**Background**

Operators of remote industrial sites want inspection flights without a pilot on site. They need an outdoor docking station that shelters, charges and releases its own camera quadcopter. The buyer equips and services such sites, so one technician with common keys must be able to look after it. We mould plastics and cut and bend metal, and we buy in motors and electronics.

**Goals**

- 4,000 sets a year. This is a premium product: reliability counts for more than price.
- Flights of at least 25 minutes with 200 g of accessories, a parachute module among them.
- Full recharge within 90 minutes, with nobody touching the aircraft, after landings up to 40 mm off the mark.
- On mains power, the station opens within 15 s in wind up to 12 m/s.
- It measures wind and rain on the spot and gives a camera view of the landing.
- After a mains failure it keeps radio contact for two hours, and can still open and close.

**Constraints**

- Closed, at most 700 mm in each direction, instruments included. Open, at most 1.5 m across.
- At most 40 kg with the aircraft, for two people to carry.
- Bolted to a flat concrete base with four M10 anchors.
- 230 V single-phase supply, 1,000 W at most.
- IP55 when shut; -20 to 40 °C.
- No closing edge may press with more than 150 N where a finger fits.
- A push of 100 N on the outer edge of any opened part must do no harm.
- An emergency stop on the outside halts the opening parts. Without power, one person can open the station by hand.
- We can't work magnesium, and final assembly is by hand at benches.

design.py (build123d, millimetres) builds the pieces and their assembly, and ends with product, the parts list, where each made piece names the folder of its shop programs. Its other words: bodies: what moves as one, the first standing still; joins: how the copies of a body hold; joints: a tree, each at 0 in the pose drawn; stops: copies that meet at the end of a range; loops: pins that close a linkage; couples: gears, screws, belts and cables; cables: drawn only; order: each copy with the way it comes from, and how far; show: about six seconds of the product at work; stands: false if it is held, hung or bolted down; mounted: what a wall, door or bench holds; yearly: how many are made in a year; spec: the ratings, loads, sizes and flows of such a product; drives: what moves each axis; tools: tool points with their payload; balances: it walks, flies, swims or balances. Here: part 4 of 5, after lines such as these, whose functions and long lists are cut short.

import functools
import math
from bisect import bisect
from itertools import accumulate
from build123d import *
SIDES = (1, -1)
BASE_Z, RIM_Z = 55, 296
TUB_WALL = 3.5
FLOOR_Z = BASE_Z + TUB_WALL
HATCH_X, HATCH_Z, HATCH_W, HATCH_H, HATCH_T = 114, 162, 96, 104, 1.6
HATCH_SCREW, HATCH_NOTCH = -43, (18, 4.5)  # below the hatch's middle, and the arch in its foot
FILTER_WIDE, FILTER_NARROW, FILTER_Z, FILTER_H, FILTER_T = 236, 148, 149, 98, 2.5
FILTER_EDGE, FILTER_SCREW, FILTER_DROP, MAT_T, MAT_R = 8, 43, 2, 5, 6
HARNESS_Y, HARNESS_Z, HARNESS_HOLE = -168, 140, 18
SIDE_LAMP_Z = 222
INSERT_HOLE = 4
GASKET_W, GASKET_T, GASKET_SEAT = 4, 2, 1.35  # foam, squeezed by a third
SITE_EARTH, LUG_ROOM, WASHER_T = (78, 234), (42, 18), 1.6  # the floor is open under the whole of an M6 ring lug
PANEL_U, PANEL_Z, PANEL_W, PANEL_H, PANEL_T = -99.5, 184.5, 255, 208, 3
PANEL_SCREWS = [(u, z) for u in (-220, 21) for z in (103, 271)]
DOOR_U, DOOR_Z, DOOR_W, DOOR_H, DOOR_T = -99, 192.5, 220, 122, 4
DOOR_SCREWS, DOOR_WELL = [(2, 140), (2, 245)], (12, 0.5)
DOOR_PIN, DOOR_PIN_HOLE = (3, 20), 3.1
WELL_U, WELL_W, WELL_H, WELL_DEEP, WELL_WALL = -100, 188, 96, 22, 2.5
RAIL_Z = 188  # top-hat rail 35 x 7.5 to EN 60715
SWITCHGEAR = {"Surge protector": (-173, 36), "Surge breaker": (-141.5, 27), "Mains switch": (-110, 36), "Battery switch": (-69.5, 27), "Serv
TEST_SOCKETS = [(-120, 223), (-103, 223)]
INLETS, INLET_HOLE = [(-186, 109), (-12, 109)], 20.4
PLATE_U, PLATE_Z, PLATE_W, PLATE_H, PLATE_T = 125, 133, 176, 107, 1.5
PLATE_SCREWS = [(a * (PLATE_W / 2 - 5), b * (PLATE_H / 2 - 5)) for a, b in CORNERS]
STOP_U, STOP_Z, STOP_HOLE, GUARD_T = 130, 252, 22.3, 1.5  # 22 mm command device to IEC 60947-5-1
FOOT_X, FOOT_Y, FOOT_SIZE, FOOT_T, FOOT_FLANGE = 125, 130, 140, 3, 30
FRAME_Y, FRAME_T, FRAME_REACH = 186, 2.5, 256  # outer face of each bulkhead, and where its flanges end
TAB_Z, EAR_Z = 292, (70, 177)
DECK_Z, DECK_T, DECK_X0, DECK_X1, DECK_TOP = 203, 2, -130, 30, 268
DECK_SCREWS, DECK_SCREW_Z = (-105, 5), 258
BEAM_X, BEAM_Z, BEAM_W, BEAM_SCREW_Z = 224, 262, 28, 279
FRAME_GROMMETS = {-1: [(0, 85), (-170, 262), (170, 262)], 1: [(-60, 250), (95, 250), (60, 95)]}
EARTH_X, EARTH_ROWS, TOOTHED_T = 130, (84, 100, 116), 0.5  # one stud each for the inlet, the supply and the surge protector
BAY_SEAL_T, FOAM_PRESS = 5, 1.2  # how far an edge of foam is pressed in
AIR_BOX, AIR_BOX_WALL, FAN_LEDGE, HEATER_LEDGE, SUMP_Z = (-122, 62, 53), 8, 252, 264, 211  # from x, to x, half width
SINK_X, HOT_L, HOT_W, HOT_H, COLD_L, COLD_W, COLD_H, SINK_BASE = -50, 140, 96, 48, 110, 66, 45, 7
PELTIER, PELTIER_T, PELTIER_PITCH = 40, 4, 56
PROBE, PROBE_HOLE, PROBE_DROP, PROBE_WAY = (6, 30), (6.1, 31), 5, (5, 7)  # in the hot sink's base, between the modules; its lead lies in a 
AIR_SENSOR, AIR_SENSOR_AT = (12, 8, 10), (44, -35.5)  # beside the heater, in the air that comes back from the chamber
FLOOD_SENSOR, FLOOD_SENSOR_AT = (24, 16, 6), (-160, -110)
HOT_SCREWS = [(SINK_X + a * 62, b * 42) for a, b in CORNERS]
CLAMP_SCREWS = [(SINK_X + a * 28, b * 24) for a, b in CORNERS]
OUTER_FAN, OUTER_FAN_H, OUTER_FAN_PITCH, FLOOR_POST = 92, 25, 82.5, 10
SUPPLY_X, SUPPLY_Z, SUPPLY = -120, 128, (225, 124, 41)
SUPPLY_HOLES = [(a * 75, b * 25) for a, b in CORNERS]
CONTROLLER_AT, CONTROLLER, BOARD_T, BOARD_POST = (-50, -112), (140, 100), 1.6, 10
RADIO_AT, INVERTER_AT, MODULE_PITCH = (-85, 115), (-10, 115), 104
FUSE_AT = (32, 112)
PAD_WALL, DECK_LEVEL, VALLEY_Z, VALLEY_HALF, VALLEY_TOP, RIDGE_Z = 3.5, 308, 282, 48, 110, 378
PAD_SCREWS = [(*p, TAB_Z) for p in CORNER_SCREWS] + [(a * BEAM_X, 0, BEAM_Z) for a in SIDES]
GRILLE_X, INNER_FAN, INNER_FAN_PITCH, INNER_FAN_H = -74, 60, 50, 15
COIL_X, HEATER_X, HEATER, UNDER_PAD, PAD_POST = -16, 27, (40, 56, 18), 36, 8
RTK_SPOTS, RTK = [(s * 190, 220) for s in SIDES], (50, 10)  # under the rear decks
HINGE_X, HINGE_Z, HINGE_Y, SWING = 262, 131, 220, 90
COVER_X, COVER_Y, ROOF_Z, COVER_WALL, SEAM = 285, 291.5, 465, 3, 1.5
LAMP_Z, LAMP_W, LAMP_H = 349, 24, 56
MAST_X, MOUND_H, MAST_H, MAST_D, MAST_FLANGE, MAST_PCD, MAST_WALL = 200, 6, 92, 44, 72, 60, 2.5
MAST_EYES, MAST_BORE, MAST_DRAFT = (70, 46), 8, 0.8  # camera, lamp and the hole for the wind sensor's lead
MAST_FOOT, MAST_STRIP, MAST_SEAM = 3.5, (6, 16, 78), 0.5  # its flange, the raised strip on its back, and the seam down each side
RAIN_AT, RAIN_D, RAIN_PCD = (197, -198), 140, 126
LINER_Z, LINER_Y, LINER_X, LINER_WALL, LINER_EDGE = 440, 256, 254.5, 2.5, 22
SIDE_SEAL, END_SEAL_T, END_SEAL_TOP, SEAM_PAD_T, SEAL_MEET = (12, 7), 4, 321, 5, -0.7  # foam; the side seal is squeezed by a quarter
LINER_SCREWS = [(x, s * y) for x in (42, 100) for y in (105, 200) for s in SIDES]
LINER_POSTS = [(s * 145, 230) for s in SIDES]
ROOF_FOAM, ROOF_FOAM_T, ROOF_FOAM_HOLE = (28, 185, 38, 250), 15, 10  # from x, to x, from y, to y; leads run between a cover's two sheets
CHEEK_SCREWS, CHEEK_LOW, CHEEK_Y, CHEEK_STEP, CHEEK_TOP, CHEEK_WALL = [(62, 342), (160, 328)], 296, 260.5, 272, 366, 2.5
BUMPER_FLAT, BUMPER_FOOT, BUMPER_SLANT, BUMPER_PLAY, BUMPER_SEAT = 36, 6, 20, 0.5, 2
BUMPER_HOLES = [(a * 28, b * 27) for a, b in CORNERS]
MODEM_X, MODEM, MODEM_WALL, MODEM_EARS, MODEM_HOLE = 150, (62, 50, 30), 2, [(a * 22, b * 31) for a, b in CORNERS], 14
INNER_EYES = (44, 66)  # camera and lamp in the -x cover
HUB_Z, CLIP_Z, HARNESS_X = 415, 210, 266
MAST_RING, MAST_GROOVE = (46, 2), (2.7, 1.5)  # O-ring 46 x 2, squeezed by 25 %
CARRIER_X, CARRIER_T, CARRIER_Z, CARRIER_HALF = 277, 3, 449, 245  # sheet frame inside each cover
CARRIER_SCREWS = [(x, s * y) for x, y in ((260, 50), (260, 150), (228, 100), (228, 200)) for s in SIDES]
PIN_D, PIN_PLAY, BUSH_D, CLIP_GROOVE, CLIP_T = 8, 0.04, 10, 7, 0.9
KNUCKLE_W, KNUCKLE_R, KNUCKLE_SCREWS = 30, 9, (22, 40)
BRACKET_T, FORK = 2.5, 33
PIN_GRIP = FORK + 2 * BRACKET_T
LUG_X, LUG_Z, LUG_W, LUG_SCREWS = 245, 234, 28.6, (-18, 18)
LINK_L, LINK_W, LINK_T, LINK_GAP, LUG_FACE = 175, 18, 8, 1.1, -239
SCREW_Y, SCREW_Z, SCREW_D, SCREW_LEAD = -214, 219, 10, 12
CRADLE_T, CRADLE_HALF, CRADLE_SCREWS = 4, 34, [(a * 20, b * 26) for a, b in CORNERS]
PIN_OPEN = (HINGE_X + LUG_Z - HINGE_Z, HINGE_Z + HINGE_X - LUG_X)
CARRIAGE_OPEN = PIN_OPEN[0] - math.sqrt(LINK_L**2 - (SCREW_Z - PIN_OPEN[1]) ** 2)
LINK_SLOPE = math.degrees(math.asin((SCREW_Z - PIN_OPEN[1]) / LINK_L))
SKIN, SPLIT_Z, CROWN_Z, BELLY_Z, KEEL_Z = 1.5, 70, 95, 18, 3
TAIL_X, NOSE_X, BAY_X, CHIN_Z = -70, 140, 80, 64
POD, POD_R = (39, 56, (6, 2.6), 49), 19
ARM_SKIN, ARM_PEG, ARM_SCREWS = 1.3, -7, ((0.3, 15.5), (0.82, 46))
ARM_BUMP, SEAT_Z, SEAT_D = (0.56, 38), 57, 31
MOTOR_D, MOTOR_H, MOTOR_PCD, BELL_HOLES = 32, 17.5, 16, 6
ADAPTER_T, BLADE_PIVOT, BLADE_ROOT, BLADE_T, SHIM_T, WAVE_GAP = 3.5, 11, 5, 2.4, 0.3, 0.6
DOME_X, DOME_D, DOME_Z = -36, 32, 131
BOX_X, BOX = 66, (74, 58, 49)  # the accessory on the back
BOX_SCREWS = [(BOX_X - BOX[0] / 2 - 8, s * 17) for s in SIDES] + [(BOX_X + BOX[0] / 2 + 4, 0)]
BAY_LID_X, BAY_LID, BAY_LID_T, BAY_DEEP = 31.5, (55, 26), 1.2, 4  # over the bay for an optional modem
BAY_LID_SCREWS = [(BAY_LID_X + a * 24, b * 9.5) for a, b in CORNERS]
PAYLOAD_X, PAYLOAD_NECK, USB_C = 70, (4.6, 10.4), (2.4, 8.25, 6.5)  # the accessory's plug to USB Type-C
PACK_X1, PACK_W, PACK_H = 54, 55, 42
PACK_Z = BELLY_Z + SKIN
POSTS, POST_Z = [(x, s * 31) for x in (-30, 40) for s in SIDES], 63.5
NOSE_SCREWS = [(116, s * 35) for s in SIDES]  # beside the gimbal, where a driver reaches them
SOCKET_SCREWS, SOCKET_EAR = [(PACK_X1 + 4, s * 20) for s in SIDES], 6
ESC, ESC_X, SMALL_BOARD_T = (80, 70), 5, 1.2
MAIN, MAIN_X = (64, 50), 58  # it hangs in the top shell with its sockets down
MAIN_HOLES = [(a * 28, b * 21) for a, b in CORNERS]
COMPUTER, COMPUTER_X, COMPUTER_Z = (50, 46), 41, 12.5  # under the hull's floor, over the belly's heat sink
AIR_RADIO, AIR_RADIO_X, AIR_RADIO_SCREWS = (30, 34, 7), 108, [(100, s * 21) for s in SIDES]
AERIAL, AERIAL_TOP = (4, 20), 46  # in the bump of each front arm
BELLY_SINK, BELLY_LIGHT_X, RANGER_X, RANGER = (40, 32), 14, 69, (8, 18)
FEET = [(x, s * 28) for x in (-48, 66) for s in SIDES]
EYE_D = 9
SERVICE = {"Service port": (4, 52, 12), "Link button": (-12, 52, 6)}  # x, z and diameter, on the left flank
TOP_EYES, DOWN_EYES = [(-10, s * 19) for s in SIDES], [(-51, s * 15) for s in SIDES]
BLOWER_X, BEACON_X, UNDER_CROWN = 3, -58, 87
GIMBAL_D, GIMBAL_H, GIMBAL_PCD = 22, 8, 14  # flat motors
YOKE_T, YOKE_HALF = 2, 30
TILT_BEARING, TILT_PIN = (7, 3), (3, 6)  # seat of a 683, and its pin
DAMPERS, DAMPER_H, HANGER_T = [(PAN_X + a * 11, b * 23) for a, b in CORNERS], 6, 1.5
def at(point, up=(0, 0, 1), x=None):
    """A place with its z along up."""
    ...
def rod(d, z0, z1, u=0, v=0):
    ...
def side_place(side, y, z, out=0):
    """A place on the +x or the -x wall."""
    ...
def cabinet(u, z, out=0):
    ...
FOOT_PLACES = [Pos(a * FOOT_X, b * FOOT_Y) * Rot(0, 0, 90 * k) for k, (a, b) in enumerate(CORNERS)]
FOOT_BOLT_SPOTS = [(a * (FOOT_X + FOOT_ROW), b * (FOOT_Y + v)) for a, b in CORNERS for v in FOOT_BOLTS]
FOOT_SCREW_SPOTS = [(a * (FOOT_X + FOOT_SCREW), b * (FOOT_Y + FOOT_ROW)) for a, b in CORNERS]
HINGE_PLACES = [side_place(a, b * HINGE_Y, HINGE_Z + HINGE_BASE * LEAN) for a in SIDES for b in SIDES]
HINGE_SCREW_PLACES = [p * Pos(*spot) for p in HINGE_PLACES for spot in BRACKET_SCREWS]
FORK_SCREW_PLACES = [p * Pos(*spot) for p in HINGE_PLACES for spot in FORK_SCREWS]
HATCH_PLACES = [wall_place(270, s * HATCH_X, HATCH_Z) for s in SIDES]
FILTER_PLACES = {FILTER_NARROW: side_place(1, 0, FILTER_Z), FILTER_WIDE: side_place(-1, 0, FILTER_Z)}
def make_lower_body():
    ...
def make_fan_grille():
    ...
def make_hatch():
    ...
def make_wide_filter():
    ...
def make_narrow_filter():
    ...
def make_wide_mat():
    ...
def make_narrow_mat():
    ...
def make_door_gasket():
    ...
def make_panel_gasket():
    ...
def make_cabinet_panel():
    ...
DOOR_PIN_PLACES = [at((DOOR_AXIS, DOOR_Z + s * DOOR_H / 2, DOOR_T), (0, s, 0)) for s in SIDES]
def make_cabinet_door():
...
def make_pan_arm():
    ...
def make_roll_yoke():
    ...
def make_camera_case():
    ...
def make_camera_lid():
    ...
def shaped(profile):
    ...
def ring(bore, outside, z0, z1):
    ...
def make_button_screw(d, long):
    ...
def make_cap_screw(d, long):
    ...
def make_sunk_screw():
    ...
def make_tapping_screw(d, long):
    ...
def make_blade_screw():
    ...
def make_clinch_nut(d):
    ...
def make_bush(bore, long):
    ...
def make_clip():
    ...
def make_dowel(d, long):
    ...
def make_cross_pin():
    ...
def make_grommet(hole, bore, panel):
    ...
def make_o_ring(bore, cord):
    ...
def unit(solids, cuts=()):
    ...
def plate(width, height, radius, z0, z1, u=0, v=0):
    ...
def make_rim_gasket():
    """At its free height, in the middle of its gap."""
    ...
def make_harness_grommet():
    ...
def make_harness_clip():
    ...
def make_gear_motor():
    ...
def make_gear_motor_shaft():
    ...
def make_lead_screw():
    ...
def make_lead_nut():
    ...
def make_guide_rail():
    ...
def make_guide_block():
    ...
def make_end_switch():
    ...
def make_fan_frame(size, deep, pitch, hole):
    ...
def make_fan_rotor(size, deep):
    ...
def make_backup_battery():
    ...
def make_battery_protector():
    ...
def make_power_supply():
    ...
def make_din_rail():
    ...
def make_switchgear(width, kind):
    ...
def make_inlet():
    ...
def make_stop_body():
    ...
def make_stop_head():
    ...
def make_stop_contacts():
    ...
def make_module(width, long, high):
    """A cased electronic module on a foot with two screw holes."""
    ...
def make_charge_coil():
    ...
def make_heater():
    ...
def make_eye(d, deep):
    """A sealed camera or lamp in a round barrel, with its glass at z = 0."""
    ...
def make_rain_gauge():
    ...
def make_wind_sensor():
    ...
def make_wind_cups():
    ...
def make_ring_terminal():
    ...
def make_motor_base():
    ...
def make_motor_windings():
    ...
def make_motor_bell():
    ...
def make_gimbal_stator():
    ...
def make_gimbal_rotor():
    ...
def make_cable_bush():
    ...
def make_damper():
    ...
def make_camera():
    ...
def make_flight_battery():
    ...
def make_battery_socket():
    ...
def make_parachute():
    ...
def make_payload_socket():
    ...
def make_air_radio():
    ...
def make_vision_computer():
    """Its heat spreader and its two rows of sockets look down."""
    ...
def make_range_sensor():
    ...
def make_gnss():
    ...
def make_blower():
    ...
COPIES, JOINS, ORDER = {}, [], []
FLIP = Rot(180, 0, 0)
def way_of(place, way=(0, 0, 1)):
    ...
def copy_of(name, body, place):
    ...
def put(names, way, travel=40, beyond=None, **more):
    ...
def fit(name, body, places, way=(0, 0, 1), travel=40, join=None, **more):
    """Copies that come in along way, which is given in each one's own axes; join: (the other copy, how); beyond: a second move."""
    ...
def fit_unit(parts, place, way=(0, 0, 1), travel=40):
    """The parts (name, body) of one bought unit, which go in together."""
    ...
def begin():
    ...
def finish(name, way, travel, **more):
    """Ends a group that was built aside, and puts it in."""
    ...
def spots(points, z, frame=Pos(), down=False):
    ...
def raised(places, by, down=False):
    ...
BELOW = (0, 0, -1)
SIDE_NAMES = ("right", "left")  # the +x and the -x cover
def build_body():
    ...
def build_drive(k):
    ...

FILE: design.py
def build_frame():
    begin()
    deck = fit("Cooler deck", "station", Pos())
    fit("Standoff M3x12", "station", spots(CONTROLLER_POSTS, DECK_Z), join=(deck, "press"))
    under_deck = Pos(SINK_X, 0, DECK_Z) * FLIP
    sink = fit("Hot sink", "station", under_deck, travel=60)
    fit("Button screw M4x8", "station", spots(HOT_SCREWS, DECK_Z + DECK_T))
    fit("Sink probe", "station", under_deck * PROBE_PLACE, join=(sink, "glue"))  # with heat-conducting epoxy
    fit("Peltier module", "station", spots([(SINK_X + s * PELTIER_PITCH / 2, 0) for s in SIDES], DECK_Z))  # clamped between the sinks, with thermal paste
    fit("Cold sink", "station", Pos(SINK_X, 0, DECK_Z + PELTIER_T))
    fit("Cap screw M4x16", "station", spots(CLAMP_SCREWS, DECK_Z + PELTIER_T + SINK_BASE))
    box = fit("Air box", "station", Pos(), travel=70, join=(deck, "glue"))  # sealed to the deck and round the cold sink's base
    fit("Air sensor", "station", Pos(*AIR_SENSOR_AT, HEATER_LEDGE), join=(box, "glue"))
    board_z = DECK_Z + DECK_T + BOARD_POST
    fit("Controller board", "station", Pos(*CONTROLLER_AT, board_z))
    fit("Button screw M3x6", "station", spots(CONTROLLER_POSTS, board_z + BOARD_T))
    fit("Radio module", "station", Pos(*RADIO_AT, DECK_Z + DECK_T))
    fit("Coil inverter", "station", Pos(*INVERTER_AT, DECK_Z + DECK_T))
    fit("Tapping screw 3.5x9.5", "station", spots(MODULE_SCREWS, DECK_Z + DECK_T + 2))
    for side, name in ((-1, "Front bulkhead"), (1, "Rear bulkhead")):
        begin()
        held = (fit(name, "station", Pos()), "press")
        fit("Clinch nut M6", "station", spots([p for p in [*FOOT_BOLT_SPOTS, SITE_EARTH] if p[1] * side > 0], FLOOR_Z + FRAME_T), travel=10, join=held)
        for nut, places in (("Clinch nut M5", HINGE_SCREW_PLACES), ("Clinch nut M4", FORK_SCREW_PLACES)):
            fit(nut, "station", raised([p for p in places if p.position.Y * side > 0], -TUB_WALL - FRAME_T, True), travel=10, join=held)
        fit("Clinch nut M4", "station", spots([p[:2] for p in PAD_SCREWS if p[1] * side > 0], TAB_Z - FRAME_T, down=True), travel=10, join=held)
        fit("Clinch nut M4", "station", raised(DRIVE_FOOT_PLACES + CRADLE_SCREW_PLACES if side < 0 else RAIL_SCREWS + EARTH_STUDS, -FRAME_T, True), travel=10, join=held)
        fit("Frame grommet", "station", [frame_face(side, *p) for p in FRAME_GROMMETS[side]], travel=10, join=(held[0], "snap"))
        if side < 0:
            fit("Clinch nut M3", "station", raised(GUIDE_SCREW_PLACES + SWITCH_SCREW_PLACES, -FRAME_T, True), travel=10, join=held)
            fit("End switch", "station", END_SWITCH_PLACES)
            fit("Button screw M3x8", "station", raised(SWITCH_SCREW_PLACES, 4))
            fit("Motor cradle", "station", Pos(0, -FRAME_Y, SCREW_Z), (0, -1, 0))
            fit("Button screw M4x10", "station", raised(CRADLE_SCREW_PLACES, CRADLE_T), travel=60)
            build_drive(0)
            build_drive(1)
            fit("Bay seal", "station", frame_face(-1, 0, 0, -FRAME_T - BAY_SEAL_T), BELOW, join=(held[0], "glue"))
        else:
            fit("Power supply", "station", at((SUPPLY_X, FRAME_Y - FRAME_T, SUPPLY_Z), (0, -1, 0), (1, 0, 0)))
            fit("Button screw M4x8", "station", [frame_face(1, SUPPLY_X + x, SUPPLY_Z + z) for x, z in SUPPLY_HOLES])
            rail = fit("DIN rail", "station", frame_face(1, -WELL_U, RAIL_Z))
            fit("Button screw M4x6", "station", raised(RAIL_SCREWS, 1))
            for gear, (u, _) in SWITCHGEAR.items():
                fit(gear, "station", frame_face(1, -u, RAIL_Z), join=(rail, "snap"))
            fit("Inverter fuse", "station", frame_face(1, *FUSE_AT, -FRAME_T) * FLIP, join=(held[0], "glue"))
            fit("Toothed washer M4", "station", EARTH_STUDS)
            fit("Earth terminal", "station", [p * Pos(0, 0, TOOTHED_T) * Rot(0, 0, turn) for p, turn in zip(EARTH_STUDS, (180, 0, 180))])
            fit("Button screw M4x8", "station", raised(EARTH_STUDS, TOOTHED_T + 0.8))
        finish(name.lower(), (0, side, 0), 60)
        fit("Tapping screw 4.2x9.5", "station", [frame_face(side, x, DECK_SCREW_Z) for x in DECK_SCREWS])
    for side in SIDES:
        begin()
        beam = fit("Pad beam", "station", Pos(side * BEAM_X, 0))
        fit("Clinch nut M4", "station", spots([(side * BEAM_X, 0)], BEAM_Z - DECK_T, down=True), travel=10, join=(beam, "press"))
        finish(f"beam {side}", (side, 0, 0), 50)
        fit("Tapping screw 4.2x9.5", "station", [frame_face(s, side * BEAM_X, BEAM_SCREW_Z) for s in SIDES])
    finish("frame", (0, 0, 1), 260)


def dress_body(tub):
    fit("Toothed washer M6", "station", spots([SITE_EARTH], FLOOR_Z, down=True))
    fit("Washer M6", "station", spots([SITE_EARTH], FLOOR_Z - TOOTHED_T, down=True))
    fit("Button screw M6x10", "station", spots([SITE_EARTH], FLOOR_Z - TOOTHED_T - WASHER_T, down=True))  # it takes the site's earth lead
    fit("Base bracket", "station", FOOT_PLACES, BELOW)
    fit("Button screw M6x14", "station", spots(FOOT_BOLT_SPOTS, BASE_Z - FOOT_T, down=True))
    fit("Tapping screw 4.2x16", "station", spots(FOOT_SCREW_SPOTS, BASE_Z - FOOT_T, down=True))
    fit("Hinge bracket", "station", HINGE_PLACES)
    fit("Button screw M5x12", "station", raised(HINGE_SCREW_PLACES, BRACKET_T))
    fit("Button screw M4x12", "station", raised(FORK_SCREW_PLACES, BRACKET_T))
    fit("Rim gasket", "station", Pos(), travel=60, join=(tub, "glue"))
    fit("Harness grommet", "station", [side_place(s, HARNESS_Y, HARNESS_Z) for s in SIDES], travel=10, join=(tub, "snap"))
    fit("Flood lamp", "station", side_place(1, 0, SIDE_LAMP_Z), join=(tub, "glue"))
    for width, kind in ((FILTER_NARROW, "Narrow"), (FILTER_WIDE, "Wide")):
        begin()
        grille = fit(f"{kind} filter", "station", FILTER_PLACES[width])
        fit(f"{kind} mat", "station", FILTER_PLACES[width] * Pos(0, -FILTER_DROP, -MAT_T), BELOW, join=(grille, "glue"))
        finish(f"{kind.lower()} filter", way_of(FILTER_PLACES[width]), 30)
        fit("Button screw M3x6", "station", FILTER_PLACES[width] * Pos(0, FILTER_SCREW, FILTER_T))
    fit("Hatch", "station", HATCH_PLACES)
    fit("Hatch screw", "station", [p * Pos(0, HATCH_SCREW, HATCH_T) for p in HATCH_PLACES])
    stop = cabinet(STOP_U, STOP_Z, GUARD_T)
    fit("Stop guard", "station", cabinet(STOP_U, STOP_Z))
    fit_unit([("Stop body", "station"), ("Stop head", "stop button")], stop)
    fit("Stop nut", "station", stop * Pos(0, 0, -GUARD_T - TUB_WALL), BELOW, 15)
    fit("Stop contacts", "station", stop, BELOW, 15)
    fit("Rating plate", "station", cabinet(PLATE_U, PLATE_Z))
    fit("Tapping screw 2.2x6.5", "station", spots(PLATE_SCREWS, PLATE_T, cabinet(PLATE_U, PLATE_Z)))
    begin()
    panel = fit("Cabinet panel", "station", cabinet(0, 0))
    fit("Insert M3", "station", [cabinet(*p, PANEL_T) for p in DOOR_SCREWS], travel=10, join=(panel, "press"))
    fit("Door gasket", "station", cabinet(0, 0, PANEL_T - GASKET_SEAT), join=(panel, "glue"))
    fit("Panel gasket", "station", cabinet(0, 0, GASKET_SEAT - GASKET_T), BELOW, join=(panel, "glue"))
    fit("Test socket", "station", [cabinet(*p, -WELL_DEEP) for p in TEST_SOCKETS], join=(panel, "glue"))
    for name, spot in zip(("Mains inlet", "Network inlet"), INLETS):
        fit(name, "station", cabinet(*spot, PANEL_T))
        fit("Inlet nut", "station", cabinet(*spot), BELOW)
    door = fit("Cabinet door", "cabinet door", cabinet(0, 0, PANEL_T))
    fit("Door pin", "cabinet door", [cabinet(0, 0, PANEL_T) * p * Pos(0, 0, -DOOR_PIN[1]) for p in DOOR_PIN_PLACES], travel=25, join=(door, "glue"))
    finish("cabinet", way_of(cabinet(0, 0)), 60)
    fit("Button screw M3x6", "station", [cabinet(*p, PANEL_T) for p in PANEL_SCREWS])
    for k, spot in enumerate(DOOR_SCREWS):
        fit("Cap screw M3x8", f"door screw {k + 1}", cabinet(*spot, PANEL_T + DOOR_T - DOOR_WELL[1]))


def pin_through(body, head, way):
    place = at(head, way, (1, 0, 0))
    fit("Pivot pin", body, place, travel=45)
    clip_on(body, place, PIN_GRIP + 0.2)


def clip_on(body, place, grip):
    seat = place * Pos(0, 0, -grip - CLIP_T - 0.025)
    fit("Pin clip", body, seat if way_of(seat, (0, 1, 0))[2] > 0 else seat * Rot(0, 0, 180), (0, 1, 0), 15)


def build_gauges(body, cover):
    inward = (-1, 0, 0)
    fit("Rain gauge", body, cover * Pos(*RAIN_AT, ROOF_Z))
    fit("Tapping screw 3.5x13", body, spots(RAIN_SCREWS, ROOF_Z + 4, cover))
    foot = cover * Pos(MAST_X, 0, ROOF_Z + MOUND_H)
    begin()
    mast = fit("Wind mast", body, foot)
    fit("Mast ring", body, foot * Pos(0, 0, MAST_GROOVE[1] / 2), BELOW)
    fit_unit([("Wind sensor", body), ("Wind cups", "wind cups")], foot * Pos(0, 0, MAST_H))
    fit("Button screw M3x6", body, spots([(0, s * 11) for s in SIDES], MAST_H - 2.5, foot, True), travel=100)
    for eye, z in zip(("Dock camera", "Flood lamp"), MAST_EYES):
        fit(eye, body, foot * at((0.5 - MAST_D / 2, 0, z), inward), join=(mast, "glue"))
    finish("wind gauge", way_of(cover), 40)
    for x, y in MAST_SCREWS:
        fit("Tapping screw 2.9x9.5", body, foot * Pos(x, y, MAST_FOOT), travel=15, beyond=way_of(foot, (2 * x, 2 * y, 0)))


def build_cover(k):
    side, cover, name = SIDES[k], COVERS[k], SIDE_NAMES[k]
    body, inward = f"{name} cover", (-1, 0, 0)
    link = Pos(side * (CARRIAGE_OPEN + PIN_OPEN[0]) / 2, LUG_FACE - LINK_GAP, (SCREW_Z + PIN_OPEN[1]) / 2) * Rot(0, side * LINK_SLOPE, 0) * Rot(90, 0, 0)
    begin()
    bar = fit("Drive link", f"{name} link", link)
    fit("Bush 8x7.5", f"{name} link", spots([(s * LINK_L / 2, 0) for s in SIDES], 0, link, True), join=(bar, "press"))
    level = {"at": [side * CARRIAGE_OPEN, LUG_FACE, SCREW_Z], "axis": [0, 1, 0], "angle": -side * LINK_SLOPE}
    finish(f"{name} link", (0, -1, 0), 12.6, beyond=(side * 90, 0, 0), turn=level)
    clip_on(f"{name} carriage", at((side * CARRIAGE_OPEN, LUG_FACE, SCREW_Z), (0, 1, 0), (1, 0, 0)), STUD_GRIP)
    begin()
    shell = fit(("Gauge cover", "Plain cover")[k], body, cover)
    under = ROOF_Z - COVER_WALL
    fit("Roof foam", body, cover * Pos(0, 0, under - ROOF_FOAM_T), BELOW, join=(shell, "glue"))
    fit("Roof foam", body, cover * Pos(0, 0, under) * FLIP, join=(shell, "glue"))
    for place in LAMP_PLACES:
        lens = fit("Lamp lens", body, cover * place, BELOW, join=(shell, "glue"))
        fit("Status lamp", body, cover * place * Pos(0, 0, -1.8), BELOW, join=(lens, "glue"))
    begin()
    carrier = fit("Cover carrier", body, cover)
    fit("Cover hub", body, cover * at((BACK, 0, HUB_Z), inward, (0, 1, 0)), join=(carrier, "glue"))
    fit("Harness clip", body, cover * at((BACK, side * HARNESS_Y, CLIP_Z), inward, (0, 1, 0)), join=(carrier, "glue"))
    fit("Standoff M4x20", body, [cover * at((CARRIER_X, *p), inward) for p in LINER_POSTS], join=(carrier, "press"))
    for s in SIDES:
        knuckle = fit("Hinge knuckle", body, cover * Pos(HINGE_X, s * HINGE_Y, HINGE_Z), inward)
        fit("Bush 8x10", body, [cover * at((HINGE_X, s * HINGE_Y + end * KNUCKLE_W / 2, HINGE_Z), (0, end, 0)) for end in SIDES], travel=12, join=(knuckle, "press"))
    lug_y = side * (LUG_FACE + LUG_W / 2)
    fit("Drive lug", body, cover * Pos(LUG_X, lug_y, LUG_Z), inward)
    heads = [(s * HINGE_Y, HINGE_Z + z) for s in SIDES for z in KNUCKLE_SCREWS] + [(lug_y, LUG_Z + z) for z in LUG_SCREWS]
    fit("Button screw M5x10", body, [cover * at((CARRIER_X, *p), (1, 0, 0)) for p in heads])
    finish(f"{name} carrier", way_of(cover, BELOW), 360)
    fit("Tapping screw 4.2x13", body, spots(CARRIER_SCREWS, CARRIER_Z - CARRIER_T, cover, True), travel=20)
    if not k:
        build_gauges(body, cover)  # their leads are plugged into the hub before the liner hides it
    begin()
    lining = fit(("Plain liner", "Modem liner")[k], body, cover)
    cheeks = [fit(f"{hand} cheek", body, cover, (0, s, 0)) for hand, s in zip(("Left", "Right"), SIDES)]
    fit("Tapping screw 2.9x9.5", body, [cover * p for p in CHEEK_SCREW_PLACES])
    seats = [cover * p * Pos(*spot) for p in BUMPER_PLACES for spot in BUMPER_HOLES]
    fit("Insert M3", body, seats, travel=10, join=(lining, "press"))
    fit("Blade bumper", body, [cover * p for p in BUMPER_PLACES])
    fit("Button screw M3x6", body, raised(seats, BUMPER_SEAT))
    fit("Link antenna", body, spots([(140, s * 155) for s in SIDES], LINER_Z + LINER_WALL, cover), join=(lining, "glue"))
    if k:
        for eye, x in zip(("Dock camera", "Flood lamp"), INNER_EYES):
            fit(eye, body, spots([(x, 0)], LINER_Z - 8.5, cover, True), join=(lining, "glue"))
        fit("Cellular modem", body, cover * Pos(MODEM_X - 5, 0, LINER_Z), BELOW, join=(lining, "glue"))
        fit("Modem lid", body, cover * Pos(MODEM_X, 0, LINER_Z), BELOW)
        fit("Tapping screw 2.9x9.5", body, spots(MODEM_EARS, -2.5, cover * Pos(MODEM_X, 0, LINER_Z), True))
    finish(f"{name} liner", way_of(cover, inward), 270)
    fit("Tapping screw 4.2x13", body, spots(LINER_SCREWS, LINER_Z, cover, True))
    fit("Button screw M4x8", body, [cover * p for p in LINER_POST_PLACES])
    fit("Side seal", body, cover * liner_side(LINER_X, LINER_POSTS[0][1], 0, RIM_Z), join=(lining, "glue"))
    for s, cheek in zip(SIDES, cheeks):
        end = liner_end(s, 0, 0)
        fit("End seal", body, cover * (end if s > 0 else end * Pos(0, 0, END_SEAL_T) * FLIP), (0, 0, s), 10, join=(lining, "glue"))
        top = at((SEAL_MEET, s * 285, CHEEK_TOP), (0, s * 0.03, 1), (1, 0, 0)) * Pos(SEAM_PAD[0] / 2, s * (1.5 - SEAM_PAD[1] / 2))
        fit("Seam pad", body, cover * top, inward, join=(cheek, "glue"))
    if k:
        # The controller shuts this cover first, so that the other one comes down on the seal's crest
        fit("Seam seal", body, cover, inward, join=(shell, "glue"))
    finish(body, (side, 0, 0), 200)
    for s in SIDES:
        pin_through("station", (side * HINGE_X, s * (HINGE_Y - PIN_GRIP / 2), HINGE_Z), (0, -s, 0))
    pin_through(body, (side * PIN_OPEN[0], LUG_FACE + LUG_W, PIN_OPEN[1]), (0, 1, 0))


def build_pad():
    begin()
    pad = fit("Landing pad", "station", Pos())
    fit("Gable cap", "station", [Pos(), Rot(0, 0, 180)], (0, 1, 0), join=(pad, "glue"))
    for name in ("Left marker", "Right marker"):
        fit(name, "station", [Pos(0, 0, DECK_LEVEL) * Rot(0, 0, turn) for turn in (0, 180)], join=(pad, "glue"))
    fit_unit([("Inner fan frame", "station"), ("Inner fan rotor", "inner fan")], Pos(GRILLE_X, 0, UNDER_PAD_Z) * FLIP)
    fit("Tapping screw 3.5x22", "station", spots(INNER_FAN_SPOTS, UNDER_PAD_Z - INNER_FAN_H, down=True))
    fit("Charge coil", "station", Pos(COIL_X, 0, UNDER_PAD_Z), BELOW)
    fit("Heater", "station", Pos(HEATER_X, 0, UNDER_PAD_Z), BELOW)
    fit("Tapping screw 3.5x9.5", "station", spots(EAR_SPOTS, UNDER_PAD_Z - 2, down=True))
    fit("RTK antenna", "station", spots(RTK_SPOTS, DECK_LEVEL - PAD_WALL - RTK[1]), BELOW, join=(pad, "glue"))
    finish("pad", (0, 0, 1), 140)
    fit("Button screw M4x8", "station", [Pos(x, y, seat + 3) for x, y, seat in PAD_SCREWS])
    fit("Screw plug", "station", CORNER_PLUG_PLACES, join=(pad, "press"))
    fit("End plug", "station", END_PLUG_PLACES, join=(pad, "press"))


MAIN_PLACE = Pos(MAIN_X, 0, UNDER_CROWN) * FLIP
ROTOR_NAMES = ("front left", "rear left", "rear right", "front right")
ROTOR_TURNS = (70, 115, 120, 110)
ROTOR_HUBS = [AIRCRAFT * Pos(x, y, SPLIT_Z + SEAT_Z + MOTOR_H) * Rot(0, 0, turn) for (x, y), turn in zip(ROTOR_SPOTS, ROTOR_TURNS)]
BLADE_SEATS = [[hub * Rot(0, 0, turn) * Pos(BLADE_PIVOT, 0, ADAPTER_T) for turn in (0, 180)] for hub in ROTOR_HUBS]


def build_arm(k):
    place, long, kind, rotor = AIRCRAFT * ARM_PLACES[k], ARM_KINDS[k][0], ROTOR_NAMES[k].split()[0].title(), f"{ROTOR_NAMES[k]} rotor"
    seat = place * Pos(long, 0, SEAT_Z)
    begin()
    over = fit(f"{kind} arm top", "aircraft", place)
    if kind == "Front":
        fit("Air antenna", "aircraft", place * Pos(ARM_BUMP[0] * long, 0, AERIAL_TOP), BELOW, join=(over, "glue"))
    put([copy_of("Motor base", "aircraft", seat), copy_of("Motor windings", "aircraft", seat), copy_of("Motor bell", rotor, ROTOR_HUBS[k] * Pos(0, 0, -MOTOR_H))], (0, 0, 1))
    fit("Cap screw M2x6", "aircraft", spots(MOTOR_SCREWS, -3.5, seat, True))
    under = fit(f"{kind} arm bottom", "aircraft", place, BELOW)
    fit("Tapping screw 2.2x6.5", "aircraft", [place * Pos(share * long, 0, z - SKIN) * FLIP for share, z in ARM_SCREWS])
    fit("Arm light", "aircraft", place * Pos(long + 4, 0, POD[0]) * FLIP, join=(under, "glue"))
    finish(f"{ROTOR_NAMES[k]} arm", (0, 0, 1), 40)


def build_gimbal():
    pan, roll, tilt, case = (AIRCRAFT * p for p in (PAN_MOTOR, ROLL_MOTOR, TILT_MOTOR, CASE))
    screws = lambda body, place, z, down=False: fit("Cap screw M1.6x4", body, spots(GIMBAL_SCREWS, z, place, down), travel=8)
    bush = lambda body, seat, place, z, down=False: fit("Cable bush", body, spots([(0, 0)], z, place, down), travel=8, join=(seat, "glue"))
    begin()
    hanger = fit("Gimbal hanger", "aircraft", AIRCRAFT)
    bush("aircraft", hanger, pan, -HANGER_T, True)
    fit_unit([("Gimbal stator", "aircraft"), ("Gimbal rotor", "gimbal pan")], pan)
    screws("aircraft", pan, -HANGER_T, True)
    fit("Damper", "aircraft", spots(DAMPERS, CHIN_Z + SKIN, AIRCRAFT), BELOW, 15, join=(hanger, "snap"))
    finish("hanger", (0, 0, 1), 30)
    JOINS.extend([f"Damper-{n + 1}", "Hull-1", "snap"] for n in range(len(DAMPERS)))
    begin()
    arm = fit("Pan arm", "gimbal pan", AIRCRAFT)
    bush("gimbal pan", arm, pan, GIMBAL_H + YOKE_T)
    bush("gimbal pan", arm, roll, -YOKE_T, True)
    fit_unit([("Gimbal stator", "gimbal pan"), ("Gimbal rotor", "gimbal roll")], roll)
    screws("gimbal pan", roll, -YOKE_T, True)
    finish("pan arm", (0, 0, -1), 70)
    screws("gimbal pan", pan, GIMBAL_H + YOKE_T)
    yoke = fit("Roll yoke", "gimbal roll", AIRCRAFT, (1, 0, 0), 60)
    screws("gimbal roll", roll, GIMBAL_H + YOKE_T)
    bush("gimbal roll", yoke, roll, GIMBAL_H + YOKE_T)
    bush("gimbal roll", yoke, tilt, -YOKE_T, True)
    bush("gimbal roll", yoke, AIRCRAFT * YOKE_LEAD, -YOKE_T, True)
    begin()
    lid = fit("Camera lid", "camera", case * Pos(0, 0, CASE_DEEP))
    begin()
    outer, inner = fit_unit([("Tilt bearing outer", "camera"), ("Tilt bearing inner", "gimbal roll")], case * Pos(0, 0, CASE_DEEP + HUB_END - 3))
    pin = fit("Tilt pin", "gimbal roll", tilt * Pos(0, 0, 2 * YOKE_HALF + YOKE_T - TILT_PIN[1]), join=(inner, "press"))  # on the bench, with an anvil under the inner ring
    finish("tilt bearing", way_of(case), 20)
    finish("camera lid", way_of(case, BELOW), 10, beyond=(60, 0, 0))
    begin()
    bush("camera", fit("Camera case", "camera", case), case, CASE_FLOOR)
    fit_unit([("Gimbal stator", "gimbal roll"), ("Gimbal rotor", "camera")], tilt, BELOW)
    screws("camera", case, CASE_FLOOR)
    fit("Camera", "camera", case, travel=50)
    finish("camera", (1, 0, 0), 60)
    screws("gimbal roll", tilt, -YOKE_T, True)
    fit("Tapping screw 2.2x6.5", "camera", spots(LID_SCREWS, CASE_DEEP + LID_T, case))  # they pass over and under the yoke's arm
    JOINS.extend([[outer, lid, "glue"], [pin, yoke, "glue"]])


def build_aircraft():
    body, small = "aircraft", "Tapping screw 2.2x6.5"
    begin()
    hull = fit("Hull", body, AIRCRAFT)
    fit("Vision camera", body, [AIRCRAFT * p for p in SIDE_EYE_PLACES], join=(hull, "glue"))
    for name, (place, _) in zip(SERVICE, SERVICE_PLACES):
        fit(name, body, AIRCRAFT * place, join=(hull, "glue"))
    fit("Battery socket", body, AIRCRAFT * Pos(PACK_X1, 0, PACK_Z), travel=60)
    fit(small, body, spots(SOCKET_SCREWS, PACK_Z + SOCKET_EAR + 1.5, AIRCRAFT), travel=60)
    fit("Motor board", body, AIRCRAFT * Pos(ESC_X, 0, POST_Z))
    fit(small, body, spots(POSTS, POST_Z + SMALL_BOARD_T, AIRCRAFT))
    fit("Vision computer", body, AIRCRAFT * Pos(COMPUTER_X, 0, COMPUTER_Z), BELOW)
    fit(small, body, spots(COMPUTER_SCREWS, COMPUTER_Z - SMALL_BOARD_T, AIRCRAFT, True))
    for k in range(4):
        build_arm(k)
    build_gimbal()
    begin()
    crown = fit("Top shell", body, AIRCRAFT)
    fit("Vision camera", body, [AIRCRAFT * p for p in FRONT_EYE_PLACES] + spots(TOP_EYES, CROWN_Z, AIRCRAFT), join=(crown, "glue"))
    fit("Arm light", body, AIRCRAFT * Pos(BEACON_X, 0, CROWN_Z - 0.5), join=(crown, "glue"))
    fit("Payload socket", body, AIRCRAFT * Pos(PAYLOAD_X, 0, CROWN_Z), BELOW, join=(crown, "glue"))
    fit("GNSS receiver", body, AIRCRAFT * Pos(DOME_X, 0, UNDER_CROWN), BELOW, 60)
    fit("Blower", body, AIRCRAFT * Pos(BLOWER_X, 0, UNDER_CROWN), BELOW)
    fit("Air radio", body, AIRCRAFT * Pos(AIR_RADIO_X, 0, UNDER_CROWN), BELOW)
    fit(small, body, spots(GNSS_SPOTS + BLOWER_SPOTS + AIR_RADIO_SCREWS, UNDER_CROWN - 1.5, AIRCRAFT, True))
    fit("Flight board", body, AIRCRAFT * MAIN_PLACE)
    fit(small, body, spots(MAIN_HOLES, SMALL_BOARD_T, AIRCRAFT * MAIN_PLACE))
    fit("Bay lid", body, AIRCRAFT * Pos(BAY_LID_X, 0, CROWN_Z))
    fit(small, body, spots(BAY_LID_SCREWS, CROWN_Z + BAY_LID_T, AIRCRAFT))
    finish("top shell", (0, 0, 1), 80)  # its sockets are plugged while it lies beside the hull
    fit("Tapping screw 2.2x9.5", body, spots(PEG_SPOTS, SOCKET_FOOT, AIRCRAFT, True))
    fit(small, body, spots(NOSE_SCREWS, CHIN_Z, AIRCRAFT, True), travel=70)
    begin()
    tray = fit("Belly tray", body, AIRCRAFT)
    sink = fit("Belly sink", body, AIRCRAFT * Pos(COMPUTER_X, 0, KEEL_Z + SKIN + 3.5) * FLIP, BELOW, join=(tray, "glue"))
    fit("Thermal pad", body, AIRCRAFT * Pos(COMPUTER_X, 0, KEEL_Z + SKIN + 3.5), join=(sink, "glue"))
    fit("Receiver coil", body, AIRCRAFT * Pos(COIL_X, 0, KEEL_Z + SKIN), join=(tray, "glue"))
    fit("Range sensor", body, AIRCRAFT * Pos(RANGER_X, 0, KEEL_Z), join=(tray, "glue"))
    fit("Vision camera", body, spots(DOWN_EYES, KEEL_Z, AIRCRAFT, True), join=(tray, "glue"))
    fit("Arm light", body, spots([(BELLY_LIGHT_X, 0)], KEEL_Z, AIRCRAFT, True), join=(tray, "glue"))
    finish("belly", BELOW, 30)  # last, once the vision computer's sockets are plugged
    fit(small, body, spots(POSTS, BELLY_Z - SKIN, AIRCRAFT, True))
    fit("Aircraft foot", body, spots(FEET, KEEL_Z, AIRCRAFT), BELOW, join=(tray, "glue"))
    fit("Parachute", body, AIRCRAFT * Pos(BOX_X, 0, CROWN_Z))
    fit(small, body, spots(BOX_SCREWS, CROWN_Z + 1.5, AIRCRAFT))
    for k, (name, hub) in enumerate(zip(ROTOR_NAMES, ROTOR_HUBS)):
        rotor = f"{name} rotor"
        fit("Blade adapter", rotor, hub)
        fit("Cap screw M2.5x8", rotor, spots([(0, s * BELL_HOLES) for s in SIDES], HUB_H, hub))
        fit("Blade shim", rotor, BLADE_SEATS[k])
        for n, seat in enumerate(BLADE_SEATS[k]):
            fit(("CW blade", "CCW blade")[k % 2], f"{name} blade {n + 1}", seat * Pos(0, 0, SHIM_T))
        fit("Wave washer", rotor, raised(BLADE_SEATS[k], SHIM_T + BLADE_T + 0.05))
        fit("Blade screw", rotor, raised(BLADE_SEATS[k], SHIM_T + BLADE_T + WAVE_GAP))
    finish("aircraft", (0, 0, 1), 100)
    fit("Flight battery", body, AIRCRAFT, (-1, 0, 0), 140, join=(hull, "snap"))


lower_body = build_body()
build_frame()
dress_body(lower_body)
build_cover(0)
build_cover(1)
build_pad()
build_aircraft()


def copies(name, piece):
    return [place * piece for _, place in COPIES[name]]


if __name__ == "__main__":
    assembly = Compound(children=[
        *copies("Lower body", make_lower_body()),  # Lower body
        *copies("Hatch", make_hatch()),  # Hatch
        *copies("Wide filter", make_wide_filter()),  # Wide filter
        *copies("Narrow filter", make_narrow_filter()),  # Narrow filter
        *copies("Wide mat", make_wide_mat()),  # Wide mat
        *copies("Narrow mat", make_narrow_mat()),  # Narrow mat
        *copies("Cabinet panel", make_cabinet_panel()),  # Cabinet panel
        *copies("Cabinet door", make_cabinet_door()),  # Cabinet door
        *copies("Rating plate", make_rating_plate()),  # Rating plate
        *copies("Stop guard", make_stop_guard()),  # Stop guard
        *copies("Base bracket", make_base_bracket()),  # Base bracket

        *copies("Fan grille", make_fan_grille()),  # Fan grille
        *copies("Door gasket", make_door_gasket()),  # Door gasket
        *copies("Panel gasket", make_panel_gasket()),  # Panel gasket
        *copies("Front bulkhead", make_front_bulkhead()),  # Front bulkhead
        *copies("Rear bulkhead", make_rear_bulkhead()),  # Rear bulkhead
        *copies("Bay seal", make_bay_seal()),  # Bay seal
        *copies("Cooler deck", make_cooler_deck()),  # Cooler deck
        *copies("Pad beam", make_pad_beam()),  # Pad beam
        *copies("Battery strap", make_battery_strap()),  # Battery strap
        *copies("Air duct", make_air_duct()),  # Air duct
        *copies("Air box", make_air_box()),  # Air box
        *copies("Hot sink", make_hot_sink()),  # Hot sink
        *copies("Cold sink", make_cold_sink()),  # Cold sink
        *copies("Controller board", make_controller_board()),  # Controller board
        *copies("Landing pad", make_landing_pad()),  # Landing pad
        *copies("Gable cap", make_gable_cap()),  # Gable cap
        *copies("Screw plug", make_screw_plug()),  # Screw plug
        *copies("End plug", make_end_plug()),  # End plug
        *copies("Left marker", make_left_marker()),  # Left marker
        *copies("Right marker", make_right_marker()),  # Right marker
        *copies("Gauge cover", make_gauge_cover()),  # Gauge cover
        *copies("Plain cover", make_plain_cover()),  # Plain cover
        *copies("Plain liner", make_plain_liner()),  # Plain liner
        *copies("Modem liner", make_modem_liner()),  # Modem liner
        *copies("Modem lid", make_modem_lid()),  # Modem lid
        *copies("Left cheek", make_left_cheek()),  # Left cheek
        *copies("Right cheek", make_right_cheek()),  # Right cheek
        *copies("Blade bumper", make_blade_bumper()),  # Blade bumper
        *copies("Lamp lens", make_lamp_lens()),  # Lamp lens
        *copies("Seam seal", make_seam_seal()),  # Seam seal
        *copies("Side seal", make_side_seal()),  # Side seal
        *copies("End seal", make_end_seal()),  # End seal
        *copies("Seam pad", make_seam_pad()),  # Seam pad
        *copies("Roof foam", make_roof_foam()),  # Roof foam
        *copies("Cover carrier", make_cover_carrier()),  # Cover carrier
        *copies("Wind mast", make_wind_mast()),  # Wind mast
        *copies("Hinge bracket", make_hinge_bracket()),  # Hinge bracket
        *copies("Hinge knuckle", make_hinge_knuckle()),  # Hinge knuckle
        *copies("Drive lug", make_drive_lug()),  # Drive lug
        *copies("Pivot pin", make_pivot_pin()),  # Pivot pin
        *copies("Link stud", make_link_stud()),  # Link stud
        *copies("Drive link", make_drive_link()),  # Drive link
        *copies("Motor cradle", make_motor_cradle()),  # Motor cradle
        *copies("Drive bracket", make_drive_bracket()),  # Drive bracket
        *copies("Carriage", make_carriage()),  # Carriage
        *copies("Hull", make_hull()),  # Hull
        *copies("Top shell", make_top_shell()),  # Top shell
        *copies("Bay lid", make_bay_lid()),  # Bay lid
        *copies("Belly tray", make_belly_tray()),  # Belly tray
        *copies("Belly sink", make_belly_sink()),  # Belly sink
        *copies("Motor board", make_motor_board()),  # Motor board
        *copies("Flight board", make_flight_board()),  # Flight board
        *copies("Front arm top", make_front_arm_top()),  # Front arm top
        *copies("Front arm bottom", make_front_arm_bottom()),  # Front arm bottom
        *copies("Rear arm top", make_rear_arm_top()),  # Rear arm top
        *copies("Rear arm bottom", make_rear_arm_bottom()),  # Rear arm bottom
        *copies("Blade adapter", make_blade_adapter()),  # Blade adapter
        *copies("CW blade", make_cw_blade()),  # CW blade
        *copies("CCW blade", make_ccw_blade()),  # CCW blade
        *copies("Gimbal hanger", make_gimbal_hanger()),  # Gimbal hanger
        *copies("Pan arm", make_pan_arm()),  # Pan arm
        *copies("Roll yoke", make_roll_yoke()),  # Roll yoke
        *copies("Camera case", make_camera_case()),  # Camera case
        *copies("Camera lid", make_camera_lid()),  # Camera lid
        *copies("Button screw M3x6", make_button_screw(3, 6)),  # Button screw M3x6
        *copies("Button screw M3x8", make_button_screw(3, 8)),  # Button screw M3x8
        *copies("Button screw M4x6", make_button_screw(4, 6)),  # Button screw M4x6
        *copies("Button screw M4x8", make_button_screw(4, 8)),  # Button screw M4x8
        *copies("Button screw M4x10", make_button_screw(4, 10)),  # Button screw M4x10
        *copies("Button screw M4x12", make_button_screw(4, 12)),  # Button screw M4x12
        *copies("Button screw M5x10", make_button_screw(5, 10)),  # Button screw M5x10
        *copies("Button screw M5x12", make_button_screw(5, 12)),  # Button screw M5x12
        *copies("Button screw M6x10", make_button_screw(6, 10)),  # Button screw M6x10
        *copies("Button screw M6x14", make_button_screw(6, 14)),  # Button screw M6x14
        *copies("Cap screw M1.6x4", make_cap_screw(1.6, 4)),  # Cap screw M1.6x4
        *copies("Cap screw M2x6", make_cap_screw(2, 6)),  # Cap screw M2x6
        *copies("Cap screw M2.5x8", make_cap_screw(2.5, 8)),  # Cap screw M2.5x8
        *copies("Cap screw M3x8", make_cap_screw(3, 8)),  # Cap screw M3x8
        *copies("Cap screw M3x10", make_cap_screw(3, 10)),  # Cap screw M3x10
        *copies("Cap screw M4x16", make_cap_screw(4, 16)),  # Cap screw M4x16
        *copies("Cap screw M4x30", make_cap_screw(4, 30)),  # Cap screw M4x30
        *copies("Tapping screw 2.2x6.5", make_tapping_screw(2.2, 6.5)),  # Tapping screw 2.2x6.5
        *copies("Tapping screw 2.2x9.5", make_tapping_screw(2.2, 9.5)),  # Tapping screw 2.2x9.5
        *copies("Tapping screw 2.9x9.5", make_tapping_screw(2.9, 9.5)),  # Tapping screw 2.9x9.5
        *copies("Tapping screw 3.5x9.5", make_tapping_screw(3.5, 9.5)),  # Tapping screw 3.5x9.5
        *copies("Tapping screw 3.5x13", make_tapping_screw(3.5, 13)),  # Tapping screw 3.5x13
        *copies("Tapping screw 3.5x22", make_tapping_screw(3.5, 22)),  # Tapping screw 3.5x22
        *copies("Tapping screw 4.2x9.5", make_tapping_screw(4.2, 9.5)),  # Tapping screw 4.2x9.5
        *copies("Tapping screw 4.2x13", make_tapping_screw(4.2, 13)),  # Tapping screw 4.2x13
        *copies("Tapping screw 4.2x16", make_tapping_screw(4.2, 16)),  # Tapping screw 4.2x16
        *copies("Clinch nut M3", make_clinch_nut(3)),  # Clinch nut M3
        *copies("Clinch nut M4", make_clinch_nut(4)),  # Clinch nut M4
        *copies("Clinch nut M5", make_clinch_nut(5)),  # Clinch nut M5
        *copies("Clinch nut M6", make_clinch_nut(6)),  # Clinch nut M6
        *copies("Sunk screw M3x40", make_sunk_screw()),  # Sunk screw M3x40
        *copies("Mast ring", make_o_ring(*MAST_RING)),  # Mast ring
        *copies("Insert M3", ring(3, INSERT_HOLE, -4, 0)),  # Insert M3
        *copies("Standoff M3x12", ring(3, 4.2, 0, 12)),  # Standoff M3x12
        *copies("Standoff M4x20", ring(4, 7.1, 0, 20)),  # Standoff M4x20
        *copies("Pin clip", make_clip()),  # Pin clip
        *copies("Cross pin", make_cross_pin()),  # Cross pin
        *copies("Door pin", make_dowel(*DOOR_PIN)),  # Door pin
        *copies("Tilt pin", make_dowel(*TILT_PIN)),  # Tilt pin
        *copies("Wave washer", ring(4.3, 9, 0, 0.5)),  # Wave washer
        *copies("Aircraft foot", shaped([(0, 0), (5, 0), (4.2, -3), (0, -3)])),  # Aircraft foot
        *copies("Tilt bearing outer", ring(5.2, 7, 0, 3)),  # Tilt bearing outer
        *copies("Tilt bearing inner", ring(3, 4.3, 0, 3)),  # Tilt bearing inner
        *copies("Hatch screw", make_button_screw(3, 6)),  # Hatch screw
        *copies("Blade screw", make_blade_screw()),  # Blade screw
        *copies("Blade shim", ring(4.1, 9, 0, SHIM_T)),  # Blade shim
        *copies("Bush 8x10", make_bush(8, 10)),  # Bush 8x10
        *copies("Bush 8x7.5", make_bush(8, 7.5)),  # Bush 8x7.5
        *copies("Frame grommet", make_grommet(25, 19, FRAME_T)),  # Frame grommet
        *copies("Harness grommet", make_harness_grommet()),  # Harness grommet
        *copies("Harness clip", make_harness_clip()),  # Harness clip
        *copies("Rim gasket", make_rim_gasket()),  # Rim gasket
        *copies("Cable bush", make_cable_bush()),  # Cable bush
        *copies("Gear motor", make_gear_motor()),  # Gear motor
        *copies("Gear motor shaft", make_gear_motor_shaft()),  # Gear motor shaft
        *copies("Lead screw", make_lead_screw()),  # Lead screw
        *copies("Lead nut", make_lead_nut()),  # Lead nut
        *copies("Guide rail", make_guide_rail()),  # Guide rail
        *copies("Guide block", make_guide_block()),  # Guide block
        *copies("End switch", make_end_switch()),  # End switch
        *copies("Outer fan frame", make_fan_frame(OUTER_FAN, OUTER_FAN_H, OUTER_FAN_PITCH, 4.4)),  # Outer fan frame
        *copies("Outer fan rotor", make_fan_rotor(OUTER_FAN, OUTER_FAN_H)),  # Outer fan rotor
        *copies("Inner fan frame", make_fan_frame(INNER_FAN, INNER_FAN_H, INNER_FAN_PITCH, 3.7)),  # Inner fan frame
        *copies("Inner fan rotor", make_fan_rotor(INNER_FAN, INNER_FAN_H)),  # Inner fan rotor
        *copies("Backup battery", make_backup_battery()),  # Backup battery
        *copies("Battery protector", make_battery_protector()),  # Battery protector
        *copies("Power supply", make_power_supply()),  # Power supply
        *copies("Peltier module", unit([plate(PELTIER, PELTIER, 0, 0, PELTIER_T)])),  # Peltier module
        *copies("Sink probe", shaped([(0, 0), (PROBE[0] / 2, 0), (PROBE[0] / 2, -PROBE[1], 1.5), (0, -PROBE[1])])),  # Sink probe
        *copies("Air sensor", unit([plate(*AIR_SENSOR[:2], 1, 0, AIR_SENSOR[2])])),  # Air sensor
        *copies("Flood sensor", unit([plate(*FLOOD_SENSOR[:2], 2, 0, FLOOD_SENSOR[2])])),  # Flood sensor
        *copies("Radio module", make_module(66, 88, 26)),  # Radio module
        *copies("Coil inverter", make_module(60, 88, 34)),  # Coil inverter
        *copies("Inverter fuse", unit([plate(30, 14, 2, 0, 18)])),  # Inverter fuse
        *copies("Charge coil", make_charge_coil()),  # Charge coil
        *copies("Heater", make_heater()),  # Heater
        *copies("DIN rail", make_din_rail()),  # DIN rail
        *copies("Surge protector", make_switchgear(SWITCHGEAR["Surge protector"][1], "plain")),  # Surge protector
        *copies("Surge breaker", make_switchgear(SWITCHGEAR["Surge breaker"][1], "switch")),  # Surge breaker
        *copies("Mains switch", make_switchgear(SWITCHGEAR["Mains switch"][1], "switch")),  # Mains switch
        *copies("Battery switch", make_switchgear(SWITCHGEAR["Battery switch"][1], "switch")),  # Battery switch
        *copies("Service module", make_switchgear(SWITCHGEAR["Service module"][1], "service")),  # Service module
        *copies("Network protector", make_switchgear(SWITCHGEAR["Network protector"][1], "plain")),  # Network protector
        *copies("Earth terminal", make_ring_terminal()),  # Earth terminal
        *copies("Toothed washer M4", ring(4.3, 8, 0, TOOTHED_T)),  # Toothed washer M4
        *copies("Toothed washer M6", ring(6.4, 11, 0, TOOTHED_T)),  # Toothed washer M6
        *copies("Washer M6", ring(6.4, 12, 0, WASHER_T)),  # Washer M6
        *copies("Test socket", make_eye(9, 10)),  # Test socket
        *copies("Mains inlet", make_inlet()),  # Mains inlet
        *copies("Network inlet", make_inlet()),  # Network inlet
        *copies("Inlet nut", ring(20, 26, -5, 0)),  # Inlet nut
        *copies("Stop body", make_stop_body()),  # Stop body
        *copies("Stop head", make_stop_head()),  # Stop head
        *copies("Stop nut", ring(22, 29, -6, 0)),  # Stop nut
        *copies("Stop contacts", make_stop_contacts()),  # Stop contacts
        *copies("Cover hub", unit([plate(70, 30, 3, 0, 16)])),  # Cover hub
        *copies("Status lamp", unit([plate(LAMP_W - 7, LAMP_H - 8, 2, -4, 0)])),  # Status lamp
        *copies("Flood lamp", make_eye(10, 9)),  # Flood lamp
        *copies("Dock camera", make_eye(16, 14)),  # Dock camera
        *copies("RTK antenna", unit([rod(RTK[0], 0, RTK[1])])),  # RTK antenna
        *copies("Link antenna", unit([plate(70, 16, 2, 0, 1)])),  # Link antenna
        *copies("Cellular modem", unit([plate(40, 26, 3, -9, 0)])),  # Cellular modem
        *copies("Rain gauge", make_rain_gauge()),  # Rain gauge
        *copies("Wind sensor", make_wind_sensor()),  # Wind sensor
        *copies("Wind cups", make_wind_cups()),  # Wind cups
        *copies("Motor base", make_motor_base()),  # Motor base
        *copies("Motor windings", make_motor_windings()),  # Motor windings
        *copies("Motor bell", make_motor_bell()),  # Motor bell
        *copies("Gimbal stator", make_gimbal_stator()),  # Gimbal stator
        *copies("Gimbal rotor", make_gimbal_rotor()),  # Gimbal rotor
        *copies("Damper", make_damper()),  # Damper
        *copies("Camera", make_camera()),  # Camera
        *copies("Flight battery", make_flight_battery()),  # Flight battery
        *copies("Battery socket", make_battery_socket()),  # Battery socket
        *copies("Parachute", make_parachute()),  # Parachute
        *copies("GNSS receiver", make_gnss()),  # GNSS receiver
        *copies("Air radio", make_air_radio()),  # Air radio
        *copies("Air antenna", unit([rod(AERIAL[0], -AERIAL[1], 0)])),  # Air antenna
        *copies("Vision computer", make_vision_computer()),  # Vision computer
        *copies("Range sensor", make_range_sensor()),  # Range sensor
        *copies("Payload socket", make_payload_socket()),  # Payload socket
        *copies("Service port", make_eye(SERVICE["Service port"][2], 8)),  # Service port
        *copies("Link button", make_eye(SERVICE["Link button"][2], 7)),  # Link button
        *copies("Blower", make_blower()),  # Blower
        *copies("Receiver coil", unit([rod(48, 0, 9)])),  # Receiver coil
        *copies("Thermal pad", unit([plate(24, 24, 0, 0, 2)])),  # Thermal pad
        *copies("Vision camera", make_eye(EYE_D, 5)),  # Vision camera
        *copies("Arm light", make_eye(6, 4)),  # Arm light
    ])


def made(folder, material, finish):
    return {"folder": folder, "material": material, "finish": finish}


def bought(name, material, finish, grams, threads=None):
    return {"bought": name, "material": material, "finish": finish, "grams": grams, **({"threads": threads} if threads else {})}


def thread(d, pitch, mouth, deep, male=False):
    return {"male": male, "d": d, "pitch": pitch, "from": list(mouth), "to": [mouth[0], mouth[1], mouth[2] + deep]}


LIGHT, DARK, SLATE, GREY, GRAPHITE = "#c9c3bc plastic", "#3b4a50 plastic", "#55656f plastic", "#949c9b plastic", "#4a5058 plastic"
BLACK, WHITE, ZINC = "black plastic", "white plastic", "zinc steel"
GEAR_MOTOR = "self-locking worm gear motor 24 V 2.5 A, 75 rpm, 2.4 N m, IP65, with Hall encoder and hand release lever, stainless hollow shaft on bearings for 2.5 kN of thrust"
LEAD_SCREW = "lead screw Tr10x12 P3, four starts, with flanged bronze nut, ends machined"
GUIDE = "profile rail and carriage miniature 15, long block, 190 long, 6.37 kN, 57 N m"
HOT_FAN, COLD_FAN = "fan with brushless motor, 92 x 92 x 25, 12 V 6 W, 130 m3/h, IP68", "fan with brushless motor, 60 x 60 x 15, 12 V 3.7 W, 40 m3/h, IP68"
CHARGER = "wireless charging inverter 28 V 200 W with foreign object detection"
STOP = "latching emergency stop button 22 mm, red 40 mm head, turn to release, 2 NC, 28 V 10 A, with gasket, IP65"
ANEMOMETER = "cup anemometer 120 mm with Hall output, 12 V, with gasket, IP65"
ROTOR_MOTOR = "brushless outrunner motor 2607, 500 KV, 14.8 V 8 A"
GIMBAL_MOTOR = "brushless gimbal motor 22 x 8 with hollow shaft, driver and Hall encoder, 9 to 18 V 0.5 A, 0.03 N m, 0.05 peak"

PIECES = {
    "Lower body": made("lower_body", "ASA", LIGHT),
    "Hatch": made("hatch", "ASA", LIGHT),
    "Wide filter": made("wide_filter", "ASA", DARK),
    "Narrow filter": made("narrow_filter", "ASA", DARK),
    "Wide mat": made("wide_mat", "foam", "black foam"),
    "Narrow mat": made("narrow_mat", "foam", "black foam"),
    "Cabinet panel": made("cabinet_panel", "PC-ABS V0", LIGHT),
    "Cabinet door": made("cabinet_door", "PC-ABS V0", LIGHT),
    "Rating plate": made("rating_plate", "aluminium 5052-H32", "aluminium"),
    "Stop guard": made("stop_guard", "PC", "yellow plastic"),
    "Base bracket": made("base_bracket", "mild steel S235", "#27323a paint"),
    "Fan grille": made("fan_grille", "galvanised steel DX51D", ZINC),
    "Door gasket": made("door_gasket", "foam", "black foam"),
    "Panel gasket": made("panel_gasket", "foam", "black foam"),
    "Front bulkhead": made("front_bulkhead", "structural steel S355", ZINC),
    "Rear bulkhead": made("rear_bulkhead", "structural steel S355", ZINC),
    "Bay seal": made("bay_seal", "foam", "black foam"),
    "Cooler deck": made("cooler_deck", "galvanised steel DX51D", ZINC),
    "Pad beam": made("pad_beam", "galvanised steel DX51D", ZINC),
    "Battery strap": made("battery_strap", "galvanised steel DX51D", ZINC),
    "Air duct": made("air_duct", "foam", "black foam"),
    "Air box": made("air_box", "foam", "black foam"),
    "Hot sink": made("hot_sink", "aluminium 6063-T6", "aluminium"),
    "Cold sink": made("cold_sink", "aluminium 6063-T6", "aluminium"),
    "Controller board": made("controller_board", "FR4", "green plastic"),
    "Landing pad": made("landing_pad", "ASA", SLATE),
    "Gable cap": made("gable_cap", "ASA", SLATE),
    "Screw plug": made("screw_plug", "silicone", "dark grey rubber"),
    "End plug": made("end_plug", "silicone", "dark grey rubber"),
    "Left marker": made("left_marker", "PET", "white plastic"),
    "Right marker": made("right_marker", "PET", "white plastic"),
    "Gauge cover": made("gauge_cover", "ASA", LIGHT),
    "Plain cover": made("plain_cover", "ASA", LIGHT),
    "Plain liner": made("plain_liner", "PC-ABS", DARK),
    "Modem liner": made("modem_liner", "PC-ABS", DARK),
    "Modem lid": made("modem_lid", "PC-ABS", DARK),
    "Left cheek": made("left_cheek", "ASA", DARK),
    "Right cheek": made("right_cheek", "ASA", DARK),
    "Blade bumper": made("blade_bumper", "acetal (POM)", DARK),
    "Lamp lens": made("lamp_lens", "PC", "#7c786b plastic"),
    "Seam seal": made("seam_seal", "rubber EPDM", "black rubber"),
    "Side seal": made("side_seal", "foam", "black foam"),
    "End seal": made("end_seal", "foam", "black foam"),
    "Seam pad": made("seam_pad", "foam", "black foam"),
    "Roof foam": made("roof_foam", "foam", "black foam"),
    "Cover carrier": made("cover_carrier", "aluminium 5052-H32", "aluminium"),
    "Wind mast": made("wind_mast", "ASA", DARK),
    "Hinge bracket": made("hinge_bracket", "stainless steel 304", "stainless steel"),
    "Hinge knuckle": made("hinge_knuckle", "aluminium 6063-T6", "aluminium"),
    "Drive lug": made("drive_lug", "aluminium 6063-T6", "aluminium"),
    "Pivot pin": made("pivot_pin", "stainless steel 304", "stainless steel"),
    "Link stud": made("link_stud", "stainless steel 303", "stainless steel"),
    "Drive link": made("drive_link", "aluminium 6061-T6", "aluminium"),
    "Motor cradle": made("motor_cradle", "structural steel S355", ZINC),
    "Drive bracket": made("drive_bracket", "galvanised steel DX51D", ZINC),
    "Carriage": made("carriage", "aluminium 6061-T6", "aluminium"),
    "Hull": made("hull", "PC-ABS", GREY),
    "Top shell": made("top_shell", "PC-ABS", GREY),
    "Bay lid": made("bay_lid", "PC-ABS", GREY),
    "Belly tray": made("belly_tray", "PC-ABS", GREY),
    "Belly sink": made("belly_sink", "aluminium 6063-T6", "black anodised"),
    "Motor board": made("motor_board", "FR4", "black plastic"),
    "Flight board": made("flight_board", "FR4", "black plastic"),
    "Front arm top": made("front_arm_top", "PA6-GF30", GREY),
    "Front arm bottom": made("front_arm_bottom", "PA6-GF30", GREY),
    "Rear arm top": made("rear_arm_top", "PA6-GF30", GREY),
    "Rear arm bottom": made("rear_arm_bottom", "PA6-GF30", GREY),
    "Blade adapter": made("blade_adapter", "aluminium A380", "dark grey paint"),
    "CW blade": made("cw_blade", "PA6-GF30", GRAPHITE),
    "CCW blade": made("ccw_blade", "PA6-GF30", GRAPHITE),
    "Gimbal hanger": made("gimbal_hanger", "aluminium 5052-H32", "black anodised"),
    "Pan arm": made("pan_arm", "aluminium 5052-H32", "black anodised"),
    "Roll yoke": made("roll_yoke", "aluminium 5052-H32", "black anodised"),
    "Camera case": made("camera_case", "aluminium A380", "#454b52 paint"),
    "Camera lid": made("camera_lid", "aluminium A380", "#454b52 paint"),
